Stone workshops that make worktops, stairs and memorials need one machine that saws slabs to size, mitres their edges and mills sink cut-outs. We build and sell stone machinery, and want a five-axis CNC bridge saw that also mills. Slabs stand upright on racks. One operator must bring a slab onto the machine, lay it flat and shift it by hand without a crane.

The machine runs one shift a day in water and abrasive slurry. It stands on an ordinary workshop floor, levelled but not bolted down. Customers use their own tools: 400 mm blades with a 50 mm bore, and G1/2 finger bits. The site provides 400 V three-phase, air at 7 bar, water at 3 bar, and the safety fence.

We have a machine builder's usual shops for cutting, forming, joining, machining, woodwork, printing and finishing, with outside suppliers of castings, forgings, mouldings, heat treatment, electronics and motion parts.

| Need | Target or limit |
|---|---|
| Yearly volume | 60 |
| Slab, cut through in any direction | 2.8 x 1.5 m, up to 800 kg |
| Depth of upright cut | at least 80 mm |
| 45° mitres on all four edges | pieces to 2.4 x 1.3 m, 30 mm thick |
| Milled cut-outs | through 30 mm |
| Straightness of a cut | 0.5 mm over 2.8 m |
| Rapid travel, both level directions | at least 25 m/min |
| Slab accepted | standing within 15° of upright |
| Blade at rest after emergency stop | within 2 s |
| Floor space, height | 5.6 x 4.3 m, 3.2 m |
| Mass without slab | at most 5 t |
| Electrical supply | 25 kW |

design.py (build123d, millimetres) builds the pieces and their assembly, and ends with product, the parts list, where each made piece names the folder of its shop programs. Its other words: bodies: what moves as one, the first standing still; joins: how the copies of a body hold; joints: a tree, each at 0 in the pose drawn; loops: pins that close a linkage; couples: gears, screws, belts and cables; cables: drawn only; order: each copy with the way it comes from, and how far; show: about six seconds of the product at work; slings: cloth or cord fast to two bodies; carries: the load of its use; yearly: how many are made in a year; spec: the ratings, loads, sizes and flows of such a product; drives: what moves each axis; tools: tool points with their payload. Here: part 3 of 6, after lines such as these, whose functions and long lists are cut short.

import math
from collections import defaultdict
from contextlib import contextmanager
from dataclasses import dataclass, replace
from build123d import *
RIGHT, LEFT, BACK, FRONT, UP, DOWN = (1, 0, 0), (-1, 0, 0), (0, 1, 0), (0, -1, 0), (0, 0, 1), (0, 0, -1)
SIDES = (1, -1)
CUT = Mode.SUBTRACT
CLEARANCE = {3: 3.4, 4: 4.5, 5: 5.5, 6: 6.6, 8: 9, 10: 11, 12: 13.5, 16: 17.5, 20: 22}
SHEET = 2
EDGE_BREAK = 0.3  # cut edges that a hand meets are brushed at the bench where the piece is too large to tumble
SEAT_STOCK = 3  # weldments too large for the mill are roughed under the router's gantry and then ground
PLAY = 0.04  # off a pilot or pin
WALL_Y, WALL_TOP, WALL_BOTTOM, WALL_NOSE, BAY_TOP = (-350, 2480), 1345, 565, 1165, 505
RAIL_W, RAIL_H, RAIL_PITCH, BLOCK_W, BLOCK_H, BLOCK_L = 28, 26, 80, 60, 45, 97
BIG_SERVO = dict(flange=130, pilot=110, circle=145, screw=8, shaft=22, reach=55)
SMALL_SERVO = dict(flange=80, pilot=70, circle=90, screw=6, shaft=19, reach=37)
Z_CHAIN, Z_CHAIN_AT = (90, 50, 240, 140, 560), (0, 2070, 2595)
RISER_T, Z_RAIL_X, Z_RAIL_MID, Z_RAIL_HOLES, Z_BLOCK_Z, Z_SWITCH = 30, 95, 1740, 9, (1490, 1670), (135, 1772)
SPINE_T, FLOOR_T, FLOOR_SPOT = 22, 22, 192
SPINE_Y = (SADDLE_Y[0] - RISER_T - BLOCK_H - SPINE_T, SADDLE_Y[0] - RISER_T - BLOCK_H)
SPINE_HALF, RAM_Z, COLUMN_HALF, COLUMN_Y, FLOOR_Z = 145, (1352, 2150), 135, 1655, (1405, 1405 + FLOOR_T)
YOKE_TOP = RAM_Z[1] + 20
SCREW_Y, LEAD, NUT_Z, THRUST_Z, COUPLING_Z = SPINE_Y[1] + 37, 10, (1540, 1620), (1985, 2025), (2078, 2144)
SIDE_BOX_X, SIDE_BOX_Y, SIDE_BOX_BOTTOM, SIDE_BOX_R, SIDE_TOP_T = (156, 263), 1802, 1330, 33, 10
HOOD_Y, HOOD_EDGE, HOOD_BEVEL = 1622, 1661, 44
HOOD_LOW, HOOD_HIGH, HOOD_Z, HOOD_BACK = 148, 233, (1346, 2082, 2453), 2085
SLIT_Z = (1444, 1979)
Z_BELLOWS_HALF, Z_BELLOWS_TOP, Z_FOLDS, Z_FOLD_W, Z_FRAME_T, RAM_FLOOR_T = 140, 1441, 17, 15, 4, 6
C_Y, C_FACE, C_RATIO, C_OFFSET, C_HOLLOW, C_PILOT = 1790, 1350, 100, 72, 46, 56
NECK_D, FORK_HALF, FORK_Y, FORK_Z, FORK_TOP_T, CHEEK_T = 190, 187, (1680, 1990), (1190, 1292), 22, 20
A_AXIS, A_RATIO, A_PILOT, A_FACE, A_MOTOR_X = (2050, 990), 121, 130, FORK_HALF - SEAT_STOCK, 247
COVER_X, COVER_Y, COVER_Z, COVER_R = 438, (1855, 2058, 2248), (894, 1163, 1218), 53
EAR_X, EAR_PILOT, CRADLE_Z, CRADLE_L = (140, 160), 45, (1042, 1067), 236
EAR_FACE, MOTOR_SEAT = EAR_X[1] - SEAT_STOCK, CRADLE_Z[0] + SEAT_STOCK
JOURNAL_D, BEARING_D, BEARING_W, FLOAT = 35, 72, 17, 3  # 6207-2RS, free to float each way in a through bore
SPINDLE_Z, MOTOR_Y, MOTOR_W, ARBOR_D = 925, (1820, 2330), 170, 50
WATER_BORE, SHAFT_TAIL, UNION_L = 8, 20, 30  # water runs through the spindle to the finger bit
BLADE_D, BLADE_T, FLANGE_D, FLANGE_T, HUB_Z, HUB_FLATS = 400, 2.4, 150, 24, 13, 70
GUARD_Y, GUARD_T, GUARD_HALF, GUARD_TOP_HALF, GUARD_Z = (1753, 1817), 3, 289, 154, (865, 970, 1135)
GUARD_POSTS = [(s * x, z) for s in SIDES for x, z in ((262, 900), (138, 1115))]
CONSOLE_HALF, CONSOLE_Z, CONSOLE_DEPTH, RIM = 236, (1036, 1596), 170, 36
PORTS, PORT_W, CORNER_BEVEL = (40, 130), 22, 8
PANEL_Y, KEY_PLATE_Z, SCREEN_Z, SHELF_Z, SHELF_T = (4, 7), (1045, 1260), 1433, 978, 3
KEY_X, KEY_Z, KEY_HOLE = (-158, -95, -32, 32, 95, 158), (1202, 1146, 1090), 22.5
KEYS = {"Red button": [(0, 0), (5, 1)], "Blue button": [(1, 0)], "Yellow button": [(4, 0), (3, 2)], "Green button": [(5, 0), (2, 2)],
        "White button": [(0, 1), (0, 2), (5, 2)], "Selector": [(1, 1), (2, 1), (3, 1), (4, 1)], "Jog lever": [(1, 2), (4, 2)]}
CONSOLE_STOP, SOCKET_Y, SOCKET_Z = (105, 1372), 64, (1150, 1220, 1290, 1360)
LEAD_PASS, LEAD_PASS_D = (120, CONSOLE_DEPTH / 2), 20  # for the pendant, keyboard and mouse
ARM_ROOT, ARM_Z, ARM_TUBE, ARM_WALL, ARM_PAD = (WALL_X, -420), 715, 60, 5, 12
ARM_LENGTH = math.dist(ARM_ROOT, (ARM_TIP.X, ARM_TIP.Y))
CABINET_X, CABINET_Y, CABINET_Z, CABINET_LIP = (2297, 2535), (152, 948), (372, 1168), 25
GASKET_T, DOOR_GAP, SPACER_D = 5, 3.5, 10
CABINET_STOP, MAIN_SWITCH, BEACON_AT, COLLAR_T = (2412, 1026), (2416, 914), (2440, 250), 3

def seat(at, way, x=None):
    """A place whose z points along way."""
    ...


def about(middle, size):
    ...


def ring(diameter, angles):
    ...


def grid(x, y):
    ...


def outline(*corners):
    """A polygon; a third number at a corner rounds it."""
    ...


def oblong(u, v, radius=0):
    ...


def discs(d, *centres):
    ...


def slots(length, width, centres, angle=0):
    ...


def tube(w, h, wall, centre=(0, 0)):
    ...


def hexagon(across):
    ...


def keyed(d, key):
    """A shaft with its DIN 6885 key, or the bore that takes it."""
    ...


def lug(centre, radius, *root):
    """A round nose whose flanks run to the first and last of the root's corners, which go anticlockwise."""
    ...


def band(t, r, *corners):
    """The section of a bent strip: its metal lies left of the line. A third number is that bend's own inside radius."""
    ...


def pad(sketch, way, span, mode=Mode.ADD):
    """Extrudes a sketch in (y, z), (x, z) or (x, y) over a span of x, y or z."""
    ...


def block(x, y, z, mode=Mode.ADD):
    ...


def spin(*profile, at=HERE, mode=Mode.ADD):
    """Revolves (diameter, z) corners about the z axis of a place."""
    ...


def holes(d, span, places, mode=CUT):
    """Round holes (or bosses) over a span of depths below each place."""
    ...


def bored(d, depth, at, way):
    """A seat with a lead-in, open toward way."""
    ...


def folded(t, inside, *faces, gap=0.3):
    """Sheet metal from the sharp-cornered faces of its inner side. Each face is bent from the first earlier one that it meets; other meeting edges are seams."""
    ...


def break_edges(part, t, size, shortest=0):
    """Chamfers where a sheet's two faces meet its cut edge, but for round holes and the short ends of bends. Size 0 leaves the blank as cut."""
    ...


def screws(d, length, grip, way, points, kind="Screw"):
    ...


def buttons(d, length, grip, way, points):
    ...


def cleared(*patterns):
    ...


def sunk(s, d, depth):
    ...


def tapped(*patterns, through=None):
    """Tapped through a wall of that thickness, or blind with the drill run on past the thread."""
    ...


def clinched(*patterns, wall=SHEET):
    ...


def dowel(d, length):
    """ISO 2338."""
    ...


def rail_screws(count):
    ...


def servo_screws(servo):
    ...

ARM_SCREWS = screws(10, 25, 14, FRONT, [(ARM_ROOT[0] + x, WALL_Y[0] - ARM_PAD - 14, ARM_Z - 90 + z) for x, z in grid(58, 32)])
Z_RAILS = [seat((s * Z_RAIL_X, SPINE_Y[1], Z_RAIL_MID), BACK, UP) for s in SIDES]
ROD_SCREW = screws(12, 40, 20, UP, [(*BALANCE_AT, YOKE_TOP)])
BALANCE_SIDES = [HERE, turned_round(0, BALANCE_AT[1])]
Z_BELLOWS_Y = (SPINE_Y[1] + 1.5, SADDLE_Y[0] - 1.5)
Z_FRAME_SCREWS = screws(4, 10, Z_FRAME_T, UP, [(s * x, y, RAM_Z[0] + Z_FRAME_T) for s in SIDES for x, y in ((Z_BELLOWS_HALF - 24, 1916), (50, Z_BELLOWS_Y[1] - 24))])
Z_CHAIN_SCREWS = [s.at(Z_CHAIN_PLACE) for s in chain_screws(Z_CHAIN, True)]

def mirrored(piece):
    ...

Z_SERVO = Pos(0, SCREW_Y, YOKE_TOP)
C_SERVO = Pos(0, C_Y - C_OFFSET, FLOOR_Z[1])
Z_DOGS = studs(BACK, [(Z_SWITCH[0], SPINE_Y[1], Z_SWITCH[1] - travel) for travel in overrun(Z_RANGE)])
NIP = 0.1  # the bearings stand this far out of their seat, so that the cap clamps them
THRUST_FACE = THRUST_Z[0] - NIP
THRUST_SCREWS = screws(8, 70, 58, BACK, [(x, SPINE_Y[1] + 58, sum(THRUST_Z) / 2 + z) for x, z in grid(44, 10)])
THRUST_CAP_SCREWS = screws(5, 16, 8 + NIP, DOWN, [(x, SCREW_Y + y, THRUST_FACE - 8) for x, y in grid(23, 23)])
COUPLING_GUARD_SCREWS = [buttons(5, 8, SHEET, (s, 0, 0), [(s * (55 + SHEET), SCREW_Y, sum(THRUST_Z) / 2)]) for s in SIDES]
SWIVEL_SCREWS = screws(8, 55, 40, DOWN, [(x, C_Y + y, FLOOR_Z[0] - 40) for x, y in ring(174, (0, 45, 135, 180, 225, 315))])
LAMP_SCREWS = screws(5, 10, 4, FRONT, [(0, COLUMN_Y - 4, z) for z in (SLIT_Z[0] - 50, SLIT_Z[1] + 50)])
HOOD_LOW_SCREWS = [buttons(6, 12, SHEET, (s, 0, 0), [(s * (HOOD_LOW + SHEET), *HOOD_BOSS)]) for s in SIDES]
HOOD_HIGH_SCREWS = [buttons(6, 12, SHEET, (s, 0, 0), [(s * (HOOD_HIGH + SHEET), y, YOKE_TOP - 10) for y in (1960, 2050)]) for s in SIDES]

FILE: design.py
HOOD_BACK_SCREWS = buttons(6, 12, SHEET, BACK, [(x, HOOD_BACK, YOKE_TOP - 10) for x in (-170, 0, 170)])
COLUMN_T, THRUST_D, THRUST_W = 6, 52, 15
Z_SHOULDER = (Z_RAIL_X + RAIL_W / 2, Z_RAIL_X + RAIL_W / 2 + 6)
RAM_FLOOR_SCREWS = screws(6, 16, RAM_FLOOR_T, DOWN, [(s * 125, sum(SPINE_Y) / 2, RAM_Z[0] - RAM_FLOOR_T) for s in SIDES])
ROOF_SLOT, ROOF_STRIP_Y = 76, (Z_CHAIN_AT[1] - Z_CHAIN[2] + Z_CHAIN[1] / 2 + 1, HOOD_BACK)
ROOF_SCREWS = buttons(5, 10, SHEET, UP, [(s * 50, y, HOOD_Z[2] + 2 * SHEET) for s in SIDES for y in (1900, 2050)])


def make_spine():
    """The ram's back plate; the right-hand rail lies against its shoulder."""
    with BuildPart() as part:
        pad(oblong(about(0, 2 * SPINE_HALF), RAM_Z), BACK, SPINE_Y)
        block(Z_SHOULDER, (SPINE_Y[1], SPINE_Y[1] + SEAT_STOCK), RAM_Z)
        pad(oblong(about(0, 140), (RAM_Z[0] - 20, FLOOR_Z[0] + 2), 6), BACK, SPINE_Y, CUT)
        tapped(rail_screws(Z_RAIL_HOLES).at(*Z_RAILS), THRUST_SCREWS, Z_DOGS, through=SPINE_T)
        tapped(RAM_FLOOR_SCREWS)
    return part.part


def make_ram_floor():
    """It shuts the Z bellows from below."""
    span = (RAM_Z[0] - RAM_FLOOR_T, RAM_Z[0])
    with BuildPart() as part:
        pad(oblong(about(0, 2 * SPINE_HALF), (SPINE_Y[0], Z_BELLOWS_Y[1]), 3), UP, span)
        pad(discs(NECK_D + 8, (0, C_Y)), UP, span, CUT)
        cleared(RAM_FLOOR_SCREWS)
        tapped(Z_FRAME_SCREWS, through=RAM_FLOOR_T)
    return part.part


def make_column():
    w = COLUMN_HALF
    with BuildPart() as part:
        pad(band(COLUMN_T, 8, (-w, SPINE_Y[0]), (-w, COLUMN_Y), (w, COLUMN_Y), (w, SPINE_Y[0])), UP, RAM_Z)
        pad(oblong((1712, 1818), (1455, 1700), 20), RIGHT, (-w, w), CUT)
        tapped(LAMP_SCREWS, through=COLUMN_T)
    return part.part


def make_column_floor():
    """The swivel's reducer hangs under it, in a spot face, and its motor stands on it."""
    w, front, raw = COLUMN_HALF - COLUMN_T, COLUMN_Y + COLUMN_T, FLOOR_Z[0] - SEAT_STOCK
    with BuildPart() as part:
        pad(outline((-w, SPINE_Y[0]), (-w, front, 9), (w, front, 9), (w, SPINE_Y[0])), UP, (raw, FLOOR_Z[1]))
        pad(discs(FLOOR_SPOT, (0, C_Y)), UP, (raw, FLOOR_Z[0]), CUT)
        pad(discs(C_PILOT, (0, C_Y)), UP, FLOOR_Z, CUT)
        bored(SMALL_SERVO["pilot"], FLOOR_Z[1] - raw, C_SERVO.position, UP)
        tapped(SWIVEL_SCREWS, servo_screws(SMALL_SERVO).at(C_SERVO), through=FLOOR_Z[1] - raw)
    return part.part


def make_yoke():
    """It carries the lift motor, and the balance rods push on it."""
    span = (RAM_Z[1], YOKE_TOP)
    with BuildPart() as part:
        pad(oblong(about(0, 2 * HOOD_HIGH), (1844, HOOD_BACK - SHEET), 4), UP, span)
        bored(BIG_SERVO["pilot"], 20, Z_SERVO.position, UP)
        cleared(ROD_SCREW.at(*BALANCE_SIDES))
        tapped(servo_screws(BIG_SERVO).at(Z_SERVO), through=20)
        tapped(*HOOD_HIGH_SCREWS, HOOD_BACK_SCREWS)
    return part.part


def make_hood_boss():
    length = HOOD_LOW - COLUMN_HALF
    with BuildPart() as part:
        spin((6, 0), (20, 0), (20, length - 1), (18, length), (6, length))
    return part.part


def make_ball_screw():
    """32 x 10 with its end machined for the bearings."""
    shoulder = THRUST_FACE
    with BuildPart() as part:
        spin((0, 1490), (30, 1490), (32, 1491), (32, shoulder), (25, shoulder), (25, shoulder + 52), (0, shoulder + 52), at=Pos(0, SCREW_Y, 0))
        pad(discs(18, (0, SCREW_Y)), UP, (shoulder + 52, COUPLING_Z[0]))
        pad(Pos(0, SCREW_Y) * keyed(18, 6), UP, (COUPLING_Z[0], COUPLING_Z[0] + 30))
    return part.part


def bearing_ring(bore, outside, width, outer):
    mid, a, b = (bore + outside) / 2 - 5 + (0.04 if outer else 0), width / 3 - (0.02 if outer else 0), 2 * width / 3 + (0.02 if outer else 0)
    far = outside if outer else bore
    with BuildPart() as part:
        spin((far, 0), (mid, 0), (mid, a), (mid + 6, a), (mid + 6, b), (mid, b), (mid, width), (far, width))
    return part.part


def make_thrust_inner():
    return bearing_ring(25, THRUST_D, THRUST_W, False)


def make_thrust_outer():
    return bearing_ring(25, THRUST_D, THRUST_W, True)


def make_thrust_housing():
    axis = (0, SCREW_Y)
    with BuildPart() as part:
        block(about(0, 110), (SPINE_Y[1], SPINE_Y[1] + 70), THRUST_Z)
        bored(THRUST_D, 2 * THRUST_W - NIP, (*axis, THRUST_Z[0]), DOWN)
        pad(discs(44, axis), UP, THRUST_Z, CUT)
        sunk(THRUST_SCREWS, 15, 12)
        tapped(THRUST_CAP_SCREWS, *COUPLING_GUARD_SCREWS)
    return part.part


def make_thrust_cap():
    span = (THRUST_FACE - 8, THRUST_FACE)
    with BuildPart() as part:
        pad(oblong(about(0, 66), about(SCREW_Y, 66), 6), UP, span)
        pad(discs(44, (0, SCREW_Y)), UP, span, CUT)
        cleared(THRUST_CAP_SCREWS)
    return part.part


def make_shaft_nut():
    """Slotted lock nut M25 x 1.5."""
    with BuildPart() as part:
        spin((25, 0), (33, 0), (33, 2), (40, 4), (40, 20), (25, 20))
        pad(discs(6, *ring(40, range(0, 360, 90))), UP, (11, 20), CUT)
    return part.part


def make_coupling():
    """Jaw coupling, 55 x 66, keyed on both sides."""
    low, high = COUPLING_Z
    with BuildPart() as part:
        spin((0, low), (55, low), (55, low + 26), (51, low + 26), (51, high - 26), (55, high - 26), (55, high), (0, high))
        pad(keyed(18, 6), UP, (low, low + 30), CUT)
        pad(keyed(BIG_SERVO["shaft"], 6), UP, (high - 30, high), CUT)
    return part.part


def make_coupling_guard():
    front, back = SPINE_Y[1] + 3, SPINE_Y[1] + 68
    with BuildPart() as part:
        pad(band(SHEET, SHEET, (-55, front), (-55, back), (55, back), (55, front)), UP, (THRUST_Z[0] + 8, RAM_Z[1] - 3))
        block(about(0, 130), about(back, 24), (THRUST_Z[0], THRUST_Z[1] + 1), CUT)
        cleared(*COUPLING_GUARD_SCREWS)
    return part.part


def make_swivel_case():
    """Hollow cycloidal reducer with its main bearings and seal."""
    top, axis = FLOOR_Z[0], Pos(0, C_Y, 0)
    with BuildPart() as part:
        spin((150.1, top - 40), (190, top - 40), (190, top), (C_PILOT - PLAY, top), (C_PILOT - PLAY, top + 8), (C_HOLLOW, top + 8), (C_HOLLOW, top - 19.9),
             (160.1, top - 19.9), (160.1, top - 33.1), (150.1, top - 33.1), at=axis)
        spin((0, top - 20), (36.1, top - 20), (36.1, top - 1.9), (26, top - 1.9), (26, top), (0, top), at=Pos(0, C_Y - C_OFFSET, 0), mode=CUT)
        cleared(SWIVEL_SCREWS)
    return part.part


NECK_PILOT = 70
NECK_SCREWS = screws(10, 100, C_FACE - FORK_Z[1] + FORK_TOP_T, DOWN, [(x, C_Y + y, FORK_Z[1] - FORK_TOP_T) for x, y in ring(110, range(0, 360, 60))])
HEAD_DOWEL_D, HEAD_DOWEL_L = 8, 20  # one at each flange keeps the zero of C and A
HEAD_DOWEL_DEPTH = 12  # in each of its two pieces
DIAMOND_LAND, DIAMOND_W, DIAMOND_HEAD, DIAMOND_TIGHT = 1.6, 5.6, 11.8, 0.02  # p6 shank in an H7 hole
NECK_DOWELS = [seat((0, C_Y - 55, z), way, RIGHT) for z, way in ((C_FACE, UP), (FORK_Z[1], DOWN))]


def dowel_holes(places):
    """Each place is the middle of its dowel."""
    holes(HEAD_DOWEL_D, about(0, 2 * HEAD_DOWEL_DEPTH), places)


def make_head_dowel():
    return Pos(0, 0, -HEAD_DOWEL_L / 2) * dowel(HEAD_DOWEL_D, HEAD_DOWEL_L)


def make_diamond_pin():
    """Its shank is pressed to the floor of the neck's hole, and the flange's blind hole keeps it there.

    Its head bears on two lands square to the radius, so the pilot centres the flange and the pin only clocks it."""
    d, shank, foot, head, land = HEAD_DOWEL_D, HEAD_DOWEL_D + DIAMOND_TIGHT, -HEAD_DOWEL_DEPTH, DIAMOND_HEAD, DIAMOND_LAND / 2
    with BuildPart() as part:
        spin((0, foot), (d - 2, foot), (shank, foot + 2), (shank, 0), (d - PLAY, 0), (d - PLAY, head - 2), (d - 2, head), (0, head))
        for s in SIDES:
            pad(outline((-d / 2, s * land), (0, s * DIAMOND_W / 2), (d / 2, s * land), (d / 2, s * d), (-d / 2, s * d)), UP, (0, head), CUT)
    return part.part


def make_swivel_output():
    top = FLOOR_Z[0] - 20
    with BuildPart() as part:
        spin((NECK_PILOT, C_FACE), (150, C_FACE), (150, top - 13), (160, top - 13), (160, top), (C_HOLLOW, top), (C_HOLLOW, C_FACE + 6), (NECK_PILOT, C_FACE + 6), at=Pos(0, C_Y, 0))
        tapped(NECK_SCREWS)
        dowel_holes(NECK_DOWELS[:1])
    return part.part


def input_bore():
    """The motor's shaft slides in, greased, and drives by its key; the reducer's own bearings hold the input."""
    return keyed(SMALL_SERVO["shaft"] + PLAY, 6 + PLAY)


def make_swivel_input():
    """In the frame of its motor."""
    with BuildPart() as part:
        pad(discs(36), UP, (-FLOOR_T - 19.8, -FLOOR_T - 2))
        pad(input_bore(), UP, (-38, -FLOOR_T), CUT)
    return part.part


def make_status_lamp():
    low, high = SLIT_Z
    with BuildPart() as part:
        block(about(0, 32), (HOOD_Y + 0.5, COLUMN_Y), (low - 12, high + 12))
        block(about(0, 32), (COLUMN_Y - 4, COLUMN_Y), (low - 60, high + 60))
        cleared(LAMP_SCREWS)
    return part.part


HOOD_INSIDE, HOOD_RISE = (0, 1800, 2200), HOOD_EDGE - HOOD_Y


def hood_shell(half, low, high, side_edge, top_bevel):
    """A front with a bevel and a side at each hand."""
    face, z = half - HOOD_BEVEL, (low + HOOD_RISE, high - top_bevel * HOOD_RISE)
    faces = [[(-face, HOOD_Y, z[0]), (face, HOOD_Y, z[0]), (face, HOOD_Y, z[1]), (-face, HOOD_Y, z[1])]]
    for s in SIDES:
        faces.append([(s * face, HOOD_Y, z[0]), (s * half, HOOD_EDGE, low), (s * half, HOOD_EDGE, high), (s * face, HOOD_Y, z[1])])
        faces.append([(s * half, y, z) for y, z in [(HOOD_EDGE, low), *side_edge, (HOOD_EDGE, high)]])
    folded(SHEET, HOOD_INSIDE, *faces)

def make_lower_hood(edge=EDGE_BREAK):
    low, high, _ = HOOD_Z
    with BuildPart() as part:
        hood_shell(HOOD_LOW, low, high, [(1900, low), (1900, high)], -1)
        pad(oblong(about(0, 22), SLIT_Z, 3), BACK, (HOOD_Y - SHEET, HOOD_Y), CUT)
        cleared(*HOOD_LOW_SCREWS)
        break_edges(part, SHEET, edge, shortest=2 * SHEET)
    return part.part


def make_upper_hood(edge=EDGE_BREAK):
    _, low, high = HOOD_Z
    with BuildPart() as part:
        hood_shell(HOOD_HIGH, low, high, [(1930, low), (1930, low + 44), (HOOD_BACK, low + 44), (HOOD_BACK, high)], 1)
        cleared(*HOOD_HIGH_SCREWS)
        break_edges(part, SHEET, edge, shortest=2 * SHEET)
    return part.part


def hood_end(inner, outer, z, lean, back, inside=HOOD_INSIDE):
    """A bevel and the level face behind it; inner and outer are its x at the front and at the bevel's end."""
    bevel = [(inner[0], HOOD_Y, z + lean), (inner[1], HOOD_Y, z + lean), (outer[1], HOOD_EDGE, z), (outer[0], HOOD_EDGE, z)]
    folded(SHEET, inside, [(outer[0], HOOD_EDGE, z), (outer[1], HOOD_EDGE, z), (outer[1], back, z), (outer[0], back, z)], bevel)


def make_hood_roof(edge=EDGE_BREAK):
    """Its slot is open to the rear, so that the hood comes off the leads."""
    top = HOOD_Z[2]
    with BuildPart() as part:
        hood_end(about(0, 2 * (HOOD_HIGH - HOOD_BEVEL)), about(0, 2 * HOOD_HIGH), top, -HOOD_RISE, HOOD_BACK)
        pad(oblong(about(0, ROOF_SLOT), (Z_CHAIN_AT[1] - Z_CHAIN[2] - 20, HOOD_BACK + 20), 6), UP, (top, top + SHEET), CUT)
        clinched(Z_CHAIN_SCREWS[0], ROOF_SCREWS)
        break_edges(part, SHEET, edge, shortest=2 * SHEET)
    return part.part


def make_roof_strip():
    """It shuts that slot."""
    with BuildPart() as part:
        pad(oblong(about(0, ROOF_SLOT + 48), ROOF_STRIP_Y, 4), UP, (HOOD_Z[2] + SHEET, HOOD_Z[2] + 2 * SHEET))
        cleared(ROOF_SCREWS)
    return part.part


def make_hood_chin(edge=EDGE_BREAK):
    with BuildPart() as part:
        hood_end(about(0, 2 * (HOOD_LOW - HOOD_BEVEL)), about(0, 2 * HOOD_LOW), HOOD_Z[0], HOOD_RISE, C_Y - NECK_D / 2 - 8)
        break_edges(part, SHEET, edge, shortest=2 * SHEET)
    return part.part


def make_right_shoulder():
    low = HOOD_LOW + 3.2
    with BuildPart() as part:
        hood_end((low - HOOD_BEVEL, HOOD_HIGH - HOOD_BEVEL), (low, HOOD_HIGH), HOOD_Z[1], HOOD_RISE, SIDE_BOX_Y - 8)
    return part.part


def make_left_shoulder():
    return mirrored(make_right_shoulder())


def make_hood_back(edge=EDGE_BREAK):
    with BuildPart() as part:
        pad(oblong(about(0, 2 * HOOD_HIGH - 1), (HOOD_Z[1] + 44, HOOD_Z[2] - 0.5), 2), BACK, (HOOD_BACK - SHEET, HOOD_BACK))
        pad(slots(120, 8, [(s * 90, 2300 + 20 * i) for s in SIDES for i in range(5)]), BACK, (HOOD_BACK - SHEET, HOOD_BACK), CUT)
        cleared(HOOD_BACK_SCREWS)
        break_edges(part, SHEET, edge)
    return part.part


# ---------------------------------------------------------------- head

def on_tilt_axis(x, d, angles):
    return [(x, A_AXIS[0] + y, A_AXIS[1] + z) for y, z in ring(d, angles)]


CHEEK_X = (FORK_HALF - CHEEK_T, FORK_HALF)
TILT_AXIS = seat((0, *A_AXIS), RIGHT, BACK)
A_SERVO = TILT_AXIS * Pos(0, 0, A_MOTOR_X)
TILT_SCREWS = screws(8, 35, 20, RIGHT, on_tilt_axis(A_FACE + 20, 152, range(0, 360, 45)))
EAR_SCREWS = screws(10, 35, EAR_FACE - EAR_X[0], LEFT, on_tilt_axis(EAR_X[0], 80, range(0, 360, 60)))
EAR_DOWEL = seat(on_tilt_axis(EAR_FACE, 80, [90])[0], RIGHT)
CHEEK_SPOT = 174
TRUNNION_SCREWS = screws(10, 25, 10, RIGHT, on_tilt_axis(10 - EAR_X[0], 80, range(0, 360, 60)))
TRUNNION_END_SCREW = screws(8, 16, 4.2, LEFT, [(-FORK_HALF - 4, *A_AXIS)])
BEARING_CAP_SCREWS = screws(6, 20, 8, LEFT, on_tilt_axis(-FORK_HALF - 8, 94, range(45, 360, 90)))
COVER_HOLES = [(1868, 1150), (2030, 1204), (2234, 1148)]
COVER_SCREWS = [buttons(5, 25, CHEEK_T, (-s, 0, 0), [(s * CHEEK_X[0], y, z) for y, z in COVER_HOLES]) for s in SIDES]
CHEEK_PASS, PASS_D, WATER_VALVE, COVER_FRAME_T = (1950, 1140), 40, (2165, 1080), 5
WATER_VALVE_SCREWS = screws(5, 16, 6, LEFT, [(-FORK_HALF - 6, WATER_VALVE[0] + s * 31, WATER_VALVE[1]) for s in SIDES])
MOTOR_SCREWS = screws(12, 40, CRADLE_Z[1] - MOTOR_SEAT, UP, [(x, A_AXIS[0] + y, CRADLE_Z[1]) for x, y in grid(65, 100)])
GUARD_SCREWS = screws(8, 16, GUARD_T, FRONT, [(x, GUARD_Y[1], SPINDLE_Z + z) for x, z in ring(130, range(45, 360, 90))])
GUARD_COVER_SCREWS = buttons(6, 12, GUARD_T, FRONT, [(x, GUARD_Y[0] - GUARD_T, z) for x, z in GUARD_POSTS])
GUARD_SIDE = GUARD_HALF + GUARD_T
FLAP_SCREWS = buttons(5, 12, 7, LEFT, [(-GUARD_SIDE - 7, y, GUARD_Z[0] + 23) for y in (1770, 1803)])
MANIFOLD_SCREWS = screws(5, 35, 30, RIGHT, [(GUARD_SIDE + 30, 1800, z) for z in (890, 930)])
SPINDLE = seat((0, C_Y, SPINDLE_Z), FRONT, RIGHT)  # z runs forward from the blade's middle plane
SHAFT_END, UNION = C_Y - MOTOR_Y[1], seat((0, MOTOR_Y[1], SPINDLE_Z), BACK, LEFT)
UNION_PORT = (UNION * Pos(16, 0, UNION_L - 11)).position
UNION_SCREWS = screws(4, 12, 5, UP, [(0, s * 23, 5) for s in SIDES]).at(UNION)
ARBOR_END, TOOL_THREAD, WATER_THREAD = 50, 20.955, 13.157  # G1/2 and G1/4
WATER_PORTS = [seat((GUARD_SIDE + 15, 1765, 925), FRONT), seat((GUARD_SIDE + 15, 1778, 875), DOWN)]
NOZZLE_PATHS = [[(307, 1757, 925), (296, 1722, 921), (235, 1716, 902), (170, 1724, 872), (125, 1748, 838)], [(307, 1778, 867), (298, 1776, 838), (262, 1772, 826), (215, 1774, 830)]]


def make_neck():
    low, pilot = FORK_Z[1], NECK_PILOT - PLAY
    with BuildPart() as part:
        spin((C_HOLLOW, low - 4), (C_HOLLOW + 4, low - 6), (pilot - 2, low - 6), (pilot, low - 5), (pilot, low), (NECK_D - 2, low), (NECK_D, low + 1), (NECK_D, C_FACE - 1),
             (NECK_D - 2, C_FACE), (pilot, C_FACE), (pilot, C_FACE + 4), (pilot - 2, C_FACE + 5), (C_HOLLOW + 4, C_FACE + 5), (C_HOLLOW, C_FACE + 3), at=Pos(0, C_Y, 0))
        cleared(NECK_SCREWS)
        dowel_holes(NECK_DOWELS)
    return part.part


def make_fork_top(edge=EDGE_BREAK):
    span = (FORK_Z[1] - FORK_TOP_T, FORK_Z[1])
    with BuildPart() as part:
        pad(oblong(about(0, 2 * FORK_HALF), FORK_Y, 3), UP, span)
        bored(NECK_PILOT, FORK_TOP_T, (0, C_Y, FORK_Z[1]), UP)
        cleared(NECK_SCREWS)
        dowel_holes(NECK_DOWELS[1:])
        break_edges(part, FORK_TOP_T, edge)
    return part.part


def make_fork_front():
    with BuildPart() as part:
        pad(oblong(about(0, 2 * CHEEK_X[0]), (FORK_Z[0], FORK_Z[1] - FORK_TOP_T)), BACK, (FORK_Y[0], FORK_Y[0] + 12))
    return part.part


def cover_profile():
    (front, step, back), (low, mid, high) = COVER_Y, COVER_Z
    return [(front, low), (back, low), (back, mid, SHEET), (step, mid), (step, high)]


def cheek(side):
    top, span = FORK_Z[1] - FORK_TOP_T, [side * x for x in CHEEK_X]
    pad(outline((FORK_Y[0], top), (FORK_Y[0], FORK_Z[0]), (COVER_Y[0], FORK_Z[0], 10), *cover_profile(), (FORK_Y[1], COVER_Z[2], 10), (FORK_Y[1], top)), RIGHT, span)
    pad(discs(PASS_D, CHEEK_PASS), RIGHT, span, CUT)
    cleared(COVER_SCREWS[SIDES.index(side)])


def make_drive_cheek(edge=EDGE_BREAK):
    with BuildPart() as part:
        cheek(1)
        pad(discs(CHEEK_SPOT, A_AXIS), RIGHT, (A_FACE, FORK_HALF), CUT)
        bored(A_PILOT, CHEEK_T, (A_FACE, *A_AXIS), RIGHT)
        tapped(TILT_SCREWS, through=CHEEK_T)
        break_edges(part, CHEEK_T, edge)
    return part.part


def make_bearing_cheek(edge=EDGE_BREAK):
    with BuildPart() as part:
        cheek(-1)
        bored(BEARING_D, CHEEK_T, (-FORK_HALF, *A_AXIS), LEFT)
        tapped(BEARING_CAP_SCREWS, WATER_VALVE_SCREWS, through=CHEEK_T)
        break_edges(part, CHEEK_T, edge)
    return part.part


def make_tilt_case():
    """Sealed cycloidal reducer with its main bearings."""
    face = A_FACE
    with BuildPart() as part:
        spin((110.1, CHEEK_X[0]), (A_PILOT - PLAY, CHEEK_X[0]), (A_PILOT - PLAY, face), (170, face), (170, face + 20), (130, face + 20), (130, A_MOTOR_X), (70.1, A_MOTOR_X), (70.1, A_MOTOR_X - 5),
             (30, A_MOTOR_X - 5), (30, A_MOTOR_X - 8), (44.1, A_MOTOR_X - 8), (44.1, face + 13.1), (118.1, face + 13.1), (118.1, face - 7.1), (110.1, face - 7.1), at=TILT_AXIS)
        cleared(TILT_SCREWS)
        tapped(servo_screws(SMALL_SERVO).at(A_SERVO))
    return part.part


def make_tilt_output():
    face = EAR_FACE
    with BuildPart() as part:
        spin((0, face - 5), (EAR_PILOT - PLAY, face - 5), (EAR_PILOT - PLAY, face), (110, face), (110, A_FACE - 7), (118, A_FACE - 7), (118, A_FACE + 13), (0, A_FACE + 13), at=TILT_AXIS)
        tapped(EAR_SCREWS)
        dowel_holes([EAR_DOWEL])
    return part.part


def make_tilt_input():
    """In the frame of its motor."""
    with BuildPart() as part:
        pad(discs(44), UP, (A_FACE + 13.1 - A_MOTOR_X, -8.1))
        pad(input_bore(), UP, (-38, 0), CUT)
    return part.part


def ear(span):
    pad(lug(A_AXIS, 54, (A_AXIS[0] + 115, CRADLE_Z[0]), (A_AXIS[0] - 115, CRADLE_Z[0])), RIGHT, span)
    block(span, about(A_AXIS[0], CRADLE_L), CRADLE_Z, CUT)


def make_drive_ear():
    with BuildPart() as part:
        ear((EAR_X[0], EAR_FACE))
        bored(EAR_PILOT, 20, (EAR_FACE, *A_AXIS), RIGHT)
        cleared(EAR_SCREWS)
        holes(HEAD_DOWEL_D, (0, 20), [EAR_DOWEL])
    return part.part


def make_bearing_ear():
    with BuildPart() as part:
        ear([-x for x in EAR_X])
        bored(EAR_PILOT, 20, (-EAR_X[1], *A_AXIS), LEFT)
        tapped(TRUNNION_SCREWS, through=20)
    return part.part


def make_cradle_plate():
    """The saw motor's foot lies in its slot, square to the tilt axis."""
    with BuildPart() as part:
        pad(oblong((-EAR_X[1], EAR_FACE), about(A_AXIS[0], CRADLE_L)), UP, CRADLE_Z)
        block(about(0, MOTOR_W + 0.1), about(A_AXIS[0], CRADLE_L), (CRADLE_Z[0], MOTOR_SEAT), CUT)
        cleared(MOTOR_SCREWS)
    return part.part


def make_end_washer():
    with BuildPart() as part:
        pad(discs(42), UP, (0, 4))
        pad(discs(CLEARANCE[8]), UP, (0, 4), CUT)
    return part.part


def make_trunnion():
    face, shoulder, end = -EAR_X[0], BEARING_W - FORK_HALF, 0.2 - FORK_HALF
    with BuildPart() as part:
        spin((0, face + 10), (100, face + 10), (102, face + 9), (102, face), (EAR_PILOT - PLAY, face), (EAR_PILOT - PLAY, shoulder + 1), (43, shoulder), (JOURNAL_D, shoulder),
             (JOURNAL_D, end + 1), (JOURNAL_D - 2, end), (0, end), at=TILT_AXIS)
        cleared(TRUNNION_SCREWS)
        tapped(TRUNNION_END_SCREW)
    return part.part


def make_tilt_inner():
    return bearing_ring(JOURNAL_D, BEARING_D, BEARING_W, False)


def make_tilt_outer():
    return bearing_ring(JOURNAL_D, BEARING_D, BEARING_W, True)


def make_bearing_cap():
    face = -FORK_HALF
    with BuildPart() as part:
        spin((0, face - 20), (72, face - 20), (76, face - 18), (76, face - 8), (110, face - 8), (112, face - 7), (112, face), (BEARING_D + 1, face), (BEARING_D + 1, face - FLOAT),
             (64, face - FLOAT), (64, face - 15), (0, face - 15), at=TILT_AXIS)
        cleared(BEARING_CAP_SCREWS)
    return part.part


def make_right_cover_shell(edge=EDGE_BREAK):
    (front, step, back), (low, mid, high) = COVER_Y, COVER_Z
    with BuildPart() as part:
        pad(band(SHEET, SHEET, (FORK_HALF, high), (COVER_X, high, COVER_R), (COVER_X, low), (FORK_HALF, low)), BACK, (front - SHEET, back + SHEET))
        block((FORK_HALF, COVER_X + SHEET), (step + SHEET, back + SHEET), (mid, high + SHEET), CUT)
        break_edges(part, SHEET, edge)
    return part.part


def make_left_cover_shell(edge=EDGE_BREAK):
    return mirrored(make_right_cover_shell(edge))


def cover_plate(low):
    with BuildPart() as part:
        pad(outline((FORK_HALF, low), (COVER_X, low, SHEET) if low == COVER_Z[0] else (COVER_X, low), (COVER_X, COVER_Z[2], COVER_R), (FORK_HALF, COVER_Z[2])), BACK, about(0, SHEET))
    return part.part


def make_cover_front():
    return cover_plate(COVER_Z[0])


def make_cover_step():
    return cover_plate(COVER_Z[1])


def make_cover_back():
    (_, step, back), (low, mid, _) = COVER_Y, COVER_Z
    with BuildPart() as part:
        pad(band(SHEET, SHEET, (step + SHEET, mid), (back, mid), (back, low)), RIGHT, about(0, COVER_X - FORK_HALF - 1.4))
    return part.part


def make_cover_frame():
    (front, step, back), (low, mid, high), span, w = COVER_Y, COVER_Z, about(0, COVER_FRAME_T), 26
    with BuildPart() as part:
        pad(outline(*cover_profile(), (front, high)), RIGHT, span)
        pad(outline((front + w, low + 8), (back - w, low + 8), (back - w, mid - w), (step - w, mid - w), (step - w, high - w), (front + w, high - w)), RIGHT, span, CUT)
        pad(discs(5, *COVER_HOLES), RIGHT, span, CUT)
    return part.part


def make_water_valve():
    """Solenoid valve with a flow switch and two outlets, for blade and spindle, under the left cover."""
    with BuildPart() as part:
        block((-FORK_HALF - 6, -FORK_HALF), about(WATER_VALVE[0], 80), about(WATER_VALVE[1], 50))
        block((-FORK_HALF - 50, -FORK_HALF - 6), about(WATER_VALVE[0], 40), about(WATER_VALVE[1], 70))
        pad(discs(36, WATER_VALVE), RIGHT, (-FORK_HALF - 95, -FORK_HALF - 50))
        cleared(WATER_VALVE_SCREWS)
    return part.part


def make_saw_motor():
    """Flat-framed, with its nose bearings, labyrinth and fan."""
    (front, back), z = MOTOR_Y, SPINDLE_Z
    frame = outline(*[(x, z + v) for x, v in ((-85, -55), (-55, -85), (55, -85), (85, -55), (85, 55), (55, 85), (-55, 85), (-85, 55))])
    with BuildPart() as part:
        pad(discs(160, (0, z)), BACK, (front, front + 30))
        pad(frame, BACK, (front + 30, back))
        for i in range(-3, 4):
            block(about(0, 200), (front + 45, back - 95), about(z + 16 * i, 5))
        block(about(0, MOTOR_W), about(A_AXIS[0], 250), (z + 55, MOTOR_SEAT))
        pad(oblong(about(0, 110), (2196, 2262), 8), UP, (z + 85, z + 130))
        pad(slots(110, 7, [(0, z + 15 * i) for i in range(-3, 4)]), BACK, (back - 6, back), CUT)
        pad(discs(60, (0, z)), BACK, (back - 6, back))
        spin((0, C_Y - front), (60.1, C_Y - front), (60.1, -89.9), (110.1, -89.9), (110.1, -430.1), (SHAFT_TAIL + 0.1, -430.1), (SHAFT_TAIL + 0.1, SHAFT_END), (0, SHAFT_END), at=SPINDLE, mode=CUT)
        tapped(MOTOR_SCREWS, GUARD_SCREWS, UNION_SCREWS)
    return part.part


def make_saw_shaft():
    """In the spindle's frame: 50 mm arbor, M36 x 3 left-hand thread, G1/2 tool thread, bored through for water."""
    shoulder, neck = -BLADE_T / 2 - FLANGE_T, BLADE_T / 2 + FLANGE_T - 1.2
    with BuildPart() as part:
        spin((WATER_BORE, SHAFT_END - 10), (SHAFT_TAIL, SHAFT_END - 10), (SHAFT_TAIL, -430), (110, -430), (110, -90), (60, -90), (60, shoulder), (ARBOR_D - PLAY, shoulder), (ARBOR_D - PLAY, neck), (36, neck), (36, ARBOR_END),
             (TOOL_THREAD, ARBOR_END), (TOOL_THREAD, ARBOR_END - 20), (WATER_BORE, ARBOR_END - 20))
        block((20, ARBOR_D / 2 + 3.5), about(0, 14 - PLAY), (shoulder, shoulder + 20))
    return part.part


def make_rotary_union():
    """It seals on the spindle's tail."""
    with BuildPart() as part:
        spin((SHAFT_TAIL, 0), (56, 0), (56, 5), (32, 5), (32, UNION_L), (0, UNION_L), (0, UNION_L - 5), (12, UNION_L - 5), (12, 10), (SHAFT_TAIL, 10), at=UNION)
        holes(6, (0, 16), [seat(UNION_PORT, LEFT)])
        cleared(UNION_SCREWS)
    return part.part


def make_blade_flange():
    """z = 0 bears on the blade. It is keyed, so a spanner on its flats holds the spindle while the nut is turned."""
    with BuildPart() as part:
        spin((110, 0), (FLANGE_D - 1, 0), (FLANGE_D, 0.5), (FLANGE_D, 7), (84, HUB_Z), (80, FLANGE_T), (ARBOR_D + 1, FLANGE_T), (ARBOR_D, FLANGE_T - 0.5), (ARBOR_D, 1), (110, 1))
        block((20, ARBOR_D / 2 + 3.8), about(0, 14), (0, FLANGE_T), CUT)
        for s in SIDES:
            block(about(0, FLANGE_D), (s * HUB_FLATS / 2, s * FLANGE_D / 2), (HUB_Z, FLANGE_T), CUT)
    return part.part


def make_blade():
    """Segmented diamond blade."""
    with BuildPart() as part:
        spin((ARBOR_D, -BLADE_T / 2), (BLADE_D - 24, -BLADE_T / 2), (BLADE_D - 24, -1.7), (BLADE_D - 1.4, -1.7), (BLADE_D, -1), (BLADE_D, 1), (BLADE_D - 1.4, 1.7),
             (BLADE_D - 24, 1.7), (BLADE_D - 24, BLADE_T / 2), (ARBOR_D, BLADE_T / 2))
        with BuildSketch() as gullets:
            with PolarLocations(BLADE_D / 2, 28):
                SlotOverall(44, 4)
        pad(gullets.sketch, UP, (-2, 2), CUT)
    return part.part


def make_finger_bit():
    """Diamond finger bit, 20 mm, G1/2, with water through its centre."""
    with BuildPart() as part:
        spin((0, -15), (TOOL_THREAD, -15), (TOOL_THREAD, 0), (20, 14), (20, 68), (16, 70), (0, 70))
        pad(hexagon(27), UP, (0, 14))
        pad(discs(6, *ring(22, range(0, 360, 60))), UP, (30, 70), CUT)
        pad(discs(WATER_BORE), UP, (-15, 70), CUT)
    return part.part


def guard_edge(out=0):
    (low, knee, top), w, v = GUARD_Z, GUARD_HALF + out, GUARD_TOP_HALF + out / 2
    return [(-w, low), (-w, knee + out / 3), (-v, top + out), (v, top + out), (w, knee + out / 3), (w, low)]


def guard_outline(out):
    edge = guard_edge(out)
    return outline(edge[0], *[(*c, GUARD_T + out) for c in edge[1:-1]], edge[-1])


def make_guard_back(edge=EDGE_BREAK):
    span = (GUARD_Y[1], GUARD_Y[1] + GUARD_T)
    with BuildPart() as part:
        pad(guard_outline(0), BACK, span)
        pad(discs(66, (0, SPINDLE_Z)), BACK, span, CUT)
        cleared(GUARD_SCREWS)
        break_edges(part, GUARD_T, edge)
    return part.part


def make_guard_rim(edge=EDGE_BREAK):
    with BuildPart() as part:
        pad(band(GUARD_T, GUARD_T, *guard_edge()), BACK, (GUARD_Y[0], GUARD_Y[1] + GUARD_T))
        clinched(FLAP_SCREWS, MANIFOLD_SCREWS, wall=GUARD_T)
        break_edges(part, GUARD_T, edge)
    return part.part


def make_guard_post():
    with BuildPart() as part:
        spin((0, 0), (14, 0), (14, GUARD_Y[1] - GUARD_Y[0] - 0.5), (13, GUARD_Y[1] - GUARD_Y[0]), (0, GUARD_Y[1] - GUARD_Y[0]))
        tapped(buttons(6, 12, GUARD_T, UP, [(0, 0, GUARD_Y[1] - GUARD_Y[0] + GUARD_T)]))
    return part.part


def make_guard_cover(edge=EDGE_BREAK):
    span = (GUARD_Y[0] - GUARD_T, GUARD_Y[0])
    with BuildPart() as part:
        pad(guard_outline(GUARD_T), BACK, span)
        pad(slots(FLANGE_D + 210, FLANGE_D + 10, [(0, SPINDLE_Z - 100)], 90), BACK, span, CUT)
        cleared(GUARD_COVER_SCREWS)
        break_edges(part, GUARD_T, edge)
    return part.part


def make_splash_flap():
    with BuildPart() as part:
        pad(oblong((GUARD_Y[0], GUARD_Y[1] + GUARD_T), (745, GUARD_Z[0] + 38), 4), RIGHT, (-GUARD_SIDE - 4, -GUARD_SIDE))
        cleared(FLAP_SCREWS)
    return part.part


def make_flap_strip():
    with BuildPart() as part:
        pad(oblong((GUARD_Y[0], GUARD_Y[1] + GUARD_T), (GUARD_Z[0] + 10, GUARD_Z[0] + 36), 3), RIGHT, (-GUARD_SIDE - 7, -GUARD_SIDE - 4))
        cleared(FLAP_SCREWS)
    return part.part


def make_manifold():
    """Two G1/4 outlets and a hose tail."""
    x = GUARD_SIDE + 15
    with BuildPart() as part:
        block((GUARD_SIDE, GUARD_SIDE + 30), (1765, 1810), (875, 945))
        pad(discs(14, (x, 1782)), UP, (945, 968))
        pad(discs(8, (x, 1782)), UP, (880, 968), CUT)
        holes(WATER_THREAD, (0, 12), WATER_PORTS)
        holes(8, (0, 19), WATER_PORTS)
        cleared(MANIFOLD_SCREWS)
    return part.part


def nozzle(k):
    """Jointed coolant hose with a G1/4 stub."""
    port = WATER_PORTS[k]
    path = Edge.make_spline([Vector(p) for p in NOZZLE_PATHS[k]])
    count = round(path.length / 13)
    with BuildPart() as part:
        holes(WATER_THREAD, (0, 9), [port], Mode.ADD)
        holes(17, (-6, 0), [port], Mode.ADD)
        for i in range(count):
            a, b = path @ (i / count), path @ ((i + 1) / count)
            spin((0, -5), (11, -5), (16, 0), (16, 3), (10, 12), (0, 12), at=seat(a, b - a))
        spin((0, -3), (14, -3), (7, 22), (0, 22), at=seat(path @ 1, path % 1))
        sweep(seat(path @ 0, path % 0) * discs(4.6), path, mode=CUT)
        holes(6.5, (-10.5, 9), [port])
        holes(5.4, (-22, 1), [seat(path @ 1, path % 1)])
    return part.part


def make_front_nozzle():
    return nozzle(0)


def make_edge_nozzle():
    return nozzle(1)


# ---------------------------------------------------------------- console

CONSOLE_MID, CONSOLE_H = sum(CONSOLE_Z) / 2, CONSOLE_Z[1] - CONSOLE_Z[0]
RIM_WEB = 4
CONSOLE_SIDE, CONSOLE_FLOOR = CONSOLE_HALF + RIM, CONSOLE_Z[0] - RIM
CORNERS = [Pos(x, 0, z) * Rot(0, turn, 0) for x, z, turn in ((CONSOLE_HALF, CONSOLE_Z[1], 0), (CONSOLE_HALF, CONSOLE_Z[0], 90), (-CONSOLE_HALF, CONSOLE_Z[0], 180), (-CONSOLE_HALF, CONSOLE_Z[1], 270))]
RIMS = [Pos(x, 0, z) * Rot(0, turn, 0) for x, z, turn in ((0, CONSOLE_Z[1], 0), (0, CONSOLE_Z[0], 180), (CONSOLE_HALF, CONSOLE_MID, 90), (-CONSOLE_HALF, CONSOLE_MID, -90))]
CORNER_SCREWS = [screws(6, 20, 8, RIGHT, [(8, y, PORT_W) for y in PORTS]), screws(6, 20, 8, UP, [(PORT_W, y, 8) for y in PORTS])]
CONSOLE_BACK_SCREWS = [buttons(4, 8, SHEET, BACK, [(s * (CONSOLE_HALF + 11), CONSOLE_DEPTH + SHEET, CONSOLE_MID + z) for z in (-240, 0, 240)]) for s in SIDES]
HANDLE_Y, HANDLE_SPAN = 62, 480
HANDLE_SCREWS = [screws(6, 16, RIM_WEB, (-s, 0, 0), [(s * (CONSOLE_SIDE - RIM_WEB), HANDLE_Y, CONSOLE_MID + z * HANDLE_SPAN / 2) for z in SIDES]) for s in SIDES]
PENDANT_SCREWS = screws(4, 10, RIM_WEB, LEFT, [(CONSOLE_SIDE - RIM_WEB, 108, z) for z in (1070, 1140)])
COUPLING_SCREWS = screws(6, 16, RIM_WEB, UP, [(x, CONSOLE_DEPTH / 2 + y, CONSOLE_FLOOR + RIM_WEB) for x, y in grid(34, 26)])
SHELF_SCREWS = buttons(5, 10, SHELF_T, DOWN, [(x, 23, CONSOLE_FLOOR - SHELF_T) for x in (-180, -60, 60, 180)])
SCREEN_SCREWS = screws(4, 10, 3, BACK, [(x, PANEL_Y[1], SCREEN_Z + z) for x, z in grid(164, 100)])
KEY_PLATE_SCREWS = buttons(4, 8, SHEET, FRONT, [(x, PANEL_Y[0] - SHEET, z) for x in (-204, 0, 204) for z in (KEY_PLATE_Z[0] + 9, KEY_PLATE_Z[1] - 12)])
ARM_SOCKET, ARM_OUTSIDE, RISER_Z = 45, ARM_TUBE + 14, (ARM_Z + 45, 915)
ARM_TUBE_SCREWS = [buttons(5, 12, 7, UP, [(x, s * 14, ARM_Z + ARM_OUTSIDE / 2) for s in SIDES]) for x in (ARM_SOCKET + 22, ARM_LENGTH - ARM_SOCKET - 22)]
RISER_SCREWS = [buttons(5, 12, 7, BACK, [(ARM_LENGTH + s * 14, ARM_OUTSIDE / 2, z) for s in SIDES]) for z in (RISER_Z[0] + 22, RISER_Z[1] - 22)]


def key_places(name):
    return [seat((KEY_X[i], PANEL_Y[0] - SHEET, KEY_Z[j]), FRONT, RIGHT) for i, j in KEYS[name]]


def rim_section():
    d, web, (a, b) = CONSOLE_DEPTH, RIM - RIM_WEB, PANEL_Y
    ribs = [p for y in PORTS[::-1] for p in ((y + 6, web), (y + 6, PORT_W - 6), (y - 6, PORT_W - 6), (y - 6, web))]
    with BuildSketch() as s:
        add(outline((0, 0), (0, RIM - 12), (12, RIM), (d - 12, RIM), (d, RIM - 12), (d, 0), (d - 4, 0), (d - 4, web - 10), (d - 14, web), *ribs,
                    (14, web), (b + 3.5, web - 4), (b + 3.5, 10), (b + 0.3, 10), (b + 0.3, 20), (a, 20), (a, 0)))
        add(discs(5, *[(y, PORT_W) for y in PORTS]), mode=CUT)
    return s.sketch


def rim(place, length):
    extrude(place * (Plane.YZ.offset(-length / 2) * rim_section()), length, dir=Plane(place).x_dir)
    for pattern in CORNER_SCREWS:
        holes(6, (8, 22), pattern.at(*CORNERS).seats)


def make_top_rim():
    with BuildPart() as part:
        rim(RIMS[0], 2 * CONSOLE_HALF)
    return part.part


def make_bottom_rim():
    with BuildPart() as part:
        rim(RIMS[1], 2 * CONSOLE_HALF)
        pad(discs(36, (0, CONSOLE_DEPTH / 2)), UP, (CONSOLE_FLOOR, CONSOLE_Z[0]), CUT)
        pad(discs(LEAD_PASS_D, LEAD_PASS), UP, (CONSOLE_FLOOR, CONSOLE_Z[0]), CUT)
        cleared(COUPLING_SCREWS)
        clinched(SHELF_SCREWS, wall=RIM_WEB)
    return part.part


def side_rim(side):
    rim(RIMS[2 + SIDES.index(side)], CONSOLE_H)
    cleared(HANDLE_SCREWS[SIDES.index(side)])
    clinched(CONSOLE_BACK_SCREWS[SIDES.index(side)], wall=RIM_WEB)


def make_left_rim():
    with BuildPart() as part:
        side_rim(-1)
    return part.part


def make_right_rim():
    with BuildPart() as part:
        side_rim(1)
        pad(discs(KEY_HOLE, CONSOLE_STOP, *[(SOCKET_Y, z) for z in SOCKET_Z]), RIGHT, (CONSOLE_HALF, CONSOLE_SIDE), CUT)
        cleared(PENDANT_SCREWS)
    return part.part


def make_console_corner():
    flat, depth = RIM - CORNER_BEVEL, CONSOLE_DEPTH
    side = [(0, 0), (depth, 0), (depth, flat), (depth - CORNER_BEVEL, RIM), (CORNER_BEVEL, RIM), (0, flat)]
    with BuildPart() as part:
        pad(outline((0, 0), (RIM, 0), (RIM, flat), (flat, RIM), (0, RIM)), BACK, (0, depth))
        pad(outline(*side), RIGHT, (0, RIM), Mode.INTERSECT)
        pad(outline(*[corner[::-1] for corner in side[::-1]]), UP, (0, RIM), Mode.INTERSECT)
        for pattern in CORNER_SCREWS:
            sunk(pattern, 11, RIM)
    return part.part


def make_console_panel():
    w, (low, high), lap = CONSOLE_HALF - 0.3, CONSOLE_Z, 19
    with BuildPart() as part:
        pad(oblong(about(0, 2 * (w + lap)), (low + 0.3, high - 0.3)), BACK, PANEL_Y)
        pad(oblong((-w, w), (low - lap - 1, high + lap)), BACK, PANEL_Y)
        pad(oblong(about(0, 311), about(SCREEN_Z, 247), 3), BACK, PANEL_Y, CUT)
        pad(oblong(about(0, 370), (KEY_Z[2] - 24, KEY_Z[0] + 26), 6), BACK, PANEL_Y, CUT)
        cleared(SCREEN_SCREWS)
        clinched(KEY_PLATE_SCREWS, wall=PANEL_Y[1] - PANEL_Y[0])
    return part.part


def make_key_plate(edge=EDGE_BREAK):
    span = (PANEL_Y[0] - SHEET, PANEL_Y[0])
    with BuildPart() as part:
        pad(oblong(about(0, 432), KEY_PLATE_Z, 4), BACK, span)
        pad(discs(KEY_HOLE, *[(KEY_X[i], KEY_Z[j]) for spots in KEYS.values() for i, j in spots]), BACK, span, CUT)
        cleared(KEY_PLATE_SCREWS)
        break_edges(part, SHEET, edge)
    return part.part


def make_console_back(edge=EDGE_BREAK):
    with BuildPart() as part:
        pad(oblong(about(0, 2 * CONSOLE_HALF + 44), about(CONSOLE_MID, CONSOLE_H + 44), 6), BACK, (CONSOLE_DEPTH, CONSOLE_DEPTH + SHEET))
        cleared(*CONSOLE_BACK_SCREWS)
        break_edges(part, SHEET, edge)
    return part.part


def make_panel_computer():
    face = PANEL_Y[0]
    with BuildPart() as part:
        pad(oblong(about(0, 346), about(SCREEN_Z, 280), 6), BACK, (face - 12, face))
        pad(oblong(about(0, 310), about(SCREEN_Z, 246), 4), BACK, (face, face + 58))
        block(about(0, 300), (face - 12, face - 9), about(SCREEN_Z, 226), CUT)
        holes(4, (3, 12), SCREEN_SCREWS.seats)
    return part.part


def make_screen():
    """The computer's cover glass, bonded into its bezel."""
    with BuildPart() as part:
        block(about(0, 297), (PANEL_Y[0] - 11, PANEL_Y[0] - 9), about(SCREEN_Z, 223))
    return part.part


def key_body():
    """A 22 mm operator (IEC 60947-5-1) that goes in from behind."""
    spin((0, -6), (28, -6), (28, -SHEET), (22, -SHEET), (22, 6), (0, 6))
    block(about(0, 30), about(0, 38), (-45, -6))


def make_push_button():
    with BuildPart() as part:
        key_body()
        spin((0, 6), (19, 6), (19, 11, 1.5), (0, 11))
    return part.part


def make_selector():
    with BuildPart() as part:
        key_body()
        pad(discs(19), UP, (6, 10))
        pad(slots(19, 7, [(0, 0)], 90), UP, (10, 22))
    return part.part


def make_jog_lever():
    with BuildPart() as part:
        key_body()
        spin((0, 6), (20, 6), (9, 22), (9, 36), (17, 44), (17, 62, 5), (0, 62))
    return part.part


def make_bezel_ring():
    with BuildPart() as part:
        spin((22, 0), (29, 0), (29, 6), (26, 8), (22, 8))
    return part.part


def panel_stem():
    spin((0, -45), (21, -45), (21, -14), (22, -14), (22, 0), (0, 0))


def make_stop_button():
    with BuildPart() as part:
        panel_stem()
        spin((0, 0), (30, 0), (30, 14), (40, 14), (40, 26, 6), (0, 26))
    return part.part


def make_stop_collar():
    with BuildPart() as part:
        pad(oblong(about(0, 56), about(0, 56), 10), UP, (0, COLLAR_T))
        pad(discs(KEY_HOLE), UP, (0, COLLAR_T), CUT)
    return part.part


def make_pilot_lamp():
    with BuildPart() as part:
        panel_stem()
        spin((0, 0), (26, 0), (26, 3), (18, 3), (18, 9, 4), (0, 9))
    return part.part


def make_panel_socket():
    """USB, under its cap."""
    with BuildPart() as part:
        panel_stem()
        spin((0, 0), (30, 0), (30, 4), (27, 4), (27, 16, 2), (0, 16))
    return part.part


def make_main_switch():
    with BuildPart() as part:
        panel_stem()
        pad(oblong(about(0, 32), about(0, 32), 3), UP, (0, 6))
        pad(slots(26, 8, [(0, 0)]), UP, (6, 20))
    return part.part


def make_beacon():
    with BuildPart() as part:
        panel_stem()
        spin((0, 0), (50, 0), (50, 10), (20, 14), (20, 150), (52, 160), (52, 270, 6), (0, 270))
    return part.part


def make_handle():
    """The right-hand one."""
    x, half = CONSOLE_SIDE, HANDLE_SPAN / 2
    with BuildPart() as part:
        pad(discs(22, (x + 42, HANDLE_Y)), UP, about(CONSOLE_MID, HANDLE_SPAN))
        for s in SIDES:
            z = CONSOLE_MID + s * half
            pad(outline((x, z - s * 12), (x + 55, z - s * 12), (x + 55, z + s * 8, 10), (x, z + s * 22)), BACK, about(HANDLE_Y, 26))
        tapped(HANDLE_SCREWS[0])
    return part.part


def make_handwheel():
    x = CONSOLE_SIDE
    with BuildPart() as part:
        pad(oblong((80, 146), (1032, 1165), 10), RIGHT, (x, x + 38))
        pad(discs(58, (113, 1070)), RIGHT, (x + 38, x + 54))
        pad(discs(18, (97, 1138), (129, 1138)), RIGHT, (x + 38, x + 50))
        tapped(PENDANT_SCREWS)
    return part.part


def make_shelf(edge=EDGE_BREAK):
    with BuildPart() as part:
        pad(band(SHELF_T, SHELF_T, (42, CONSOLE_FLOOR), (6, CONSOLE_FLOOR), (6, SHELF_Z), (-170, SHELF_Z)), RIGHT, about(0, 400))
        cleared(SHELF_SCREWS)
        break_edges(part, SHELF_T, edge)
    return part.part


def make_keyboard():
    with BuildPart() as part:
        pad(oblong((-185, 115), (-150, -35), 6), UP, (SHELF_Z, SHELF_Z + 10))
        with BuildSketch() as keys:
            with Locations((-35, -92)):
                with GridLocations(19, 20, 15, 5):
                    Rectangle(16, 16)
        pad(keys.sketch, UP, (SHELF_Z + 10, SHELF_Z + 14))
    return part.part


def make_mouse():
    with BuildPart() as part:
        pad(slots(105, 60, [(158, -100)], 90), UP, (SHELF_Z, SHELF_Z + 32))
        fillet(part.edges().group_by(Axis.Z)[-1], 22)
    return part.part


def make_wall_joint():
    """Fixed half of the support arm's friction joint."""
    x, y = ARM_ROOT
    face, top = WALL_Y[0] - ARM_PAD, ARM_Z - ARM_OUTSIDE / 2 - 6
    with BuildPart() as part:
        pad(oblong(about(x, 144), about(ARM_Z - 90, 94), 8), BACK, (face - 14, face))
        block(about(x, 70), (y, face - 14), (top - 85, top))
        pad(discs(84, ARM_ROOT), UP, (top - 85, top))
        spin((0, top - 85), (40, top - 85), (40, top - 50), (68.1, top - 50), (68.1, top - 40), (60.1, top - 40), (60.1, top), (0, top), at=Pos(x, y, 0), mode=CUT)
        cleared(ARM_SCREWS)
    return part.part


def socket(way, centre, span, room):
    """The end of a cast joint that takes the arm's tube."""
    pad(oblong(about(centre[0], ARM_TUBE + 0.2), about(centre[1], ARM_TUBE + 0.2), 6), way, span, CUT)
    pad(oblong(about(centre[0], ARM_TUBE - 12), about(centre[1], ARM_TUBE - 12), 6), way, room, CUT)


def make_arm_root():
    """Turning half of that joint, in the arm's frame."""
    low = ARM_Z - ARM_OUTSIDE / 2 - 6
    with BuildPart() as part:
        spin((0, low - 49.9), (68, low - 49.9), (68, low - 40.1), (60, low - 40.1), (60, low), (84, low), (84, ARM_Z + 42, 14), (0, ARM_Z + 42))
        pad(oblong(about(0, ARM_OUTSIDE), about(ARM_Z, ARM_OUTSIDE), 10), RIGHT, (0, ARM_SOCKET + 42))
        socket(RIGHT, (0, ARM_Z), (ARM_SOCKET, ARM_SOCKET + 42), (0, ARM_SOCKET))
        pad(discs(40), UP, (low - 50, ARM_Z + 24), CUT)
        cleared(ARM_TUBE_SCREWS[0])
    return part.part


def make_arm_tube():
    with BuildPart() as part:
        pad(tube(ARM_TUBE, ARM_TUBE, ARM_WALL, (0, ARM_Z)), RIGHT, (ARM_SOCKET, ARM_LENGTH - ARM_SOCKET))
        tapped(*ARM_TUBE_SCREWS, through=ARM_WALL)
    return part.part

def make_arm_elbow():
    half, start, top = ARM_OUTSIDE / 2, ARM_LENGTH - ARM_SOCKET - 42, RISER_Z[0] + 42
    with BuildPart() as part:
        pad(outline((start, ARM_Z - half), (ARM_LENGTH + half, ARM_Z - half, 70), (ARM_LENGTH + half, top), (ARM_LENGTH - half, top), (ARM_LENGTH - half, ARM_Z + half, 8), (start, ARM_Z + half)), BACK, (-half, half))
        socket(RIGHT, (0, ARM_Z), (start, start + 42), (start, ARM_LENGTH - 12))
        socket(UP, (ARM_LENGTH, 0), (RISER_Z[0], top), (ARM_Z + 30, top))
        pad(discs(52, (ARM_LENGTH - 12, ARM_Z + 14)), BACK, about(0, 34), CUT)
        cleared(ARM_TUBE_SCREWS[1], RISER_SCREWS[0])
    return part.part


def make_arm_riser():
    with BuildPart() as part:
        pad(tube(ARM_TUBE, ARM_TUBE, ARM_WALL, (ARM_LENGTH, 0)), UP, RISER_Z)
        tapped(*RISER_SCREWS, through=ARM_WALL)
    return part.part


def make_coupling_foot():
    """Fixed half of the console's friction coupling, in the arm's frame."""
    top, at = CONSOLE_FLOOR - 26, Pos(ARM_LENGTH, 0, 0)
    with BuildPart() as part:
        pad(oblong(about(ARM_LENGTH, ARM_OUTSIDE), about(0, ARM_OUTSIDE), 10), UP, (RISER_Z[1] - 42, RISER_Z[1] + 12))
        pad(discs(84, (ARM_LENGTH, 0)), UP, (RISER_Z[1] + 12, top))
        socket(UP, (ARM_LENGTH, 0), (RISER_Z[1] - 42, RISER_Z[1]), (RISER_Z[1], RISER_Z[1] + 16))
        spin((0, top - 46), (36, top - 46), (36, top - 36), (68.1, top - 36), (68.1, top - 26), (60.1, top - 26), (60.1, top), (0, top), at=at, mode=CUT)
        cleared(RISER_SCREWS[1])
    return part.part


def make_coupling_head():
    """Turning half of that coupling, in the console's frame."""
    low, y = CONSOLE_FLOOR - 26, CONSOLE_DEPTH / 2
    with BuildPart() as part:
        spin((0, low - 35.9), (68, low - 35.9), (68, low - 26.1), (60, low - 26.1), (60, low), (84, low), (84, low + 10), (0, low + 10), at=Pos(0, y, 0))
        pad(oblong(about(0, 92), about(y, 84), 8), UP, (low + 10, CONSOLE_FLOOR))
        pad(discs(36, (0, y)), UP, (low - 36, CONSOLE_FLOOR), CUT)
        tapped(COUPLING_SCREWS, through=16)
    return part.part


# ---------------------------------------------------------------- cabinet

CABINET_MID = (sum(CABINET_Y) / 2, sum(CABINET_Z) / 2)
LIP_X = CABINET_X[1] + SHEET
DOOR_X = LIP_X + DOOR_GAP
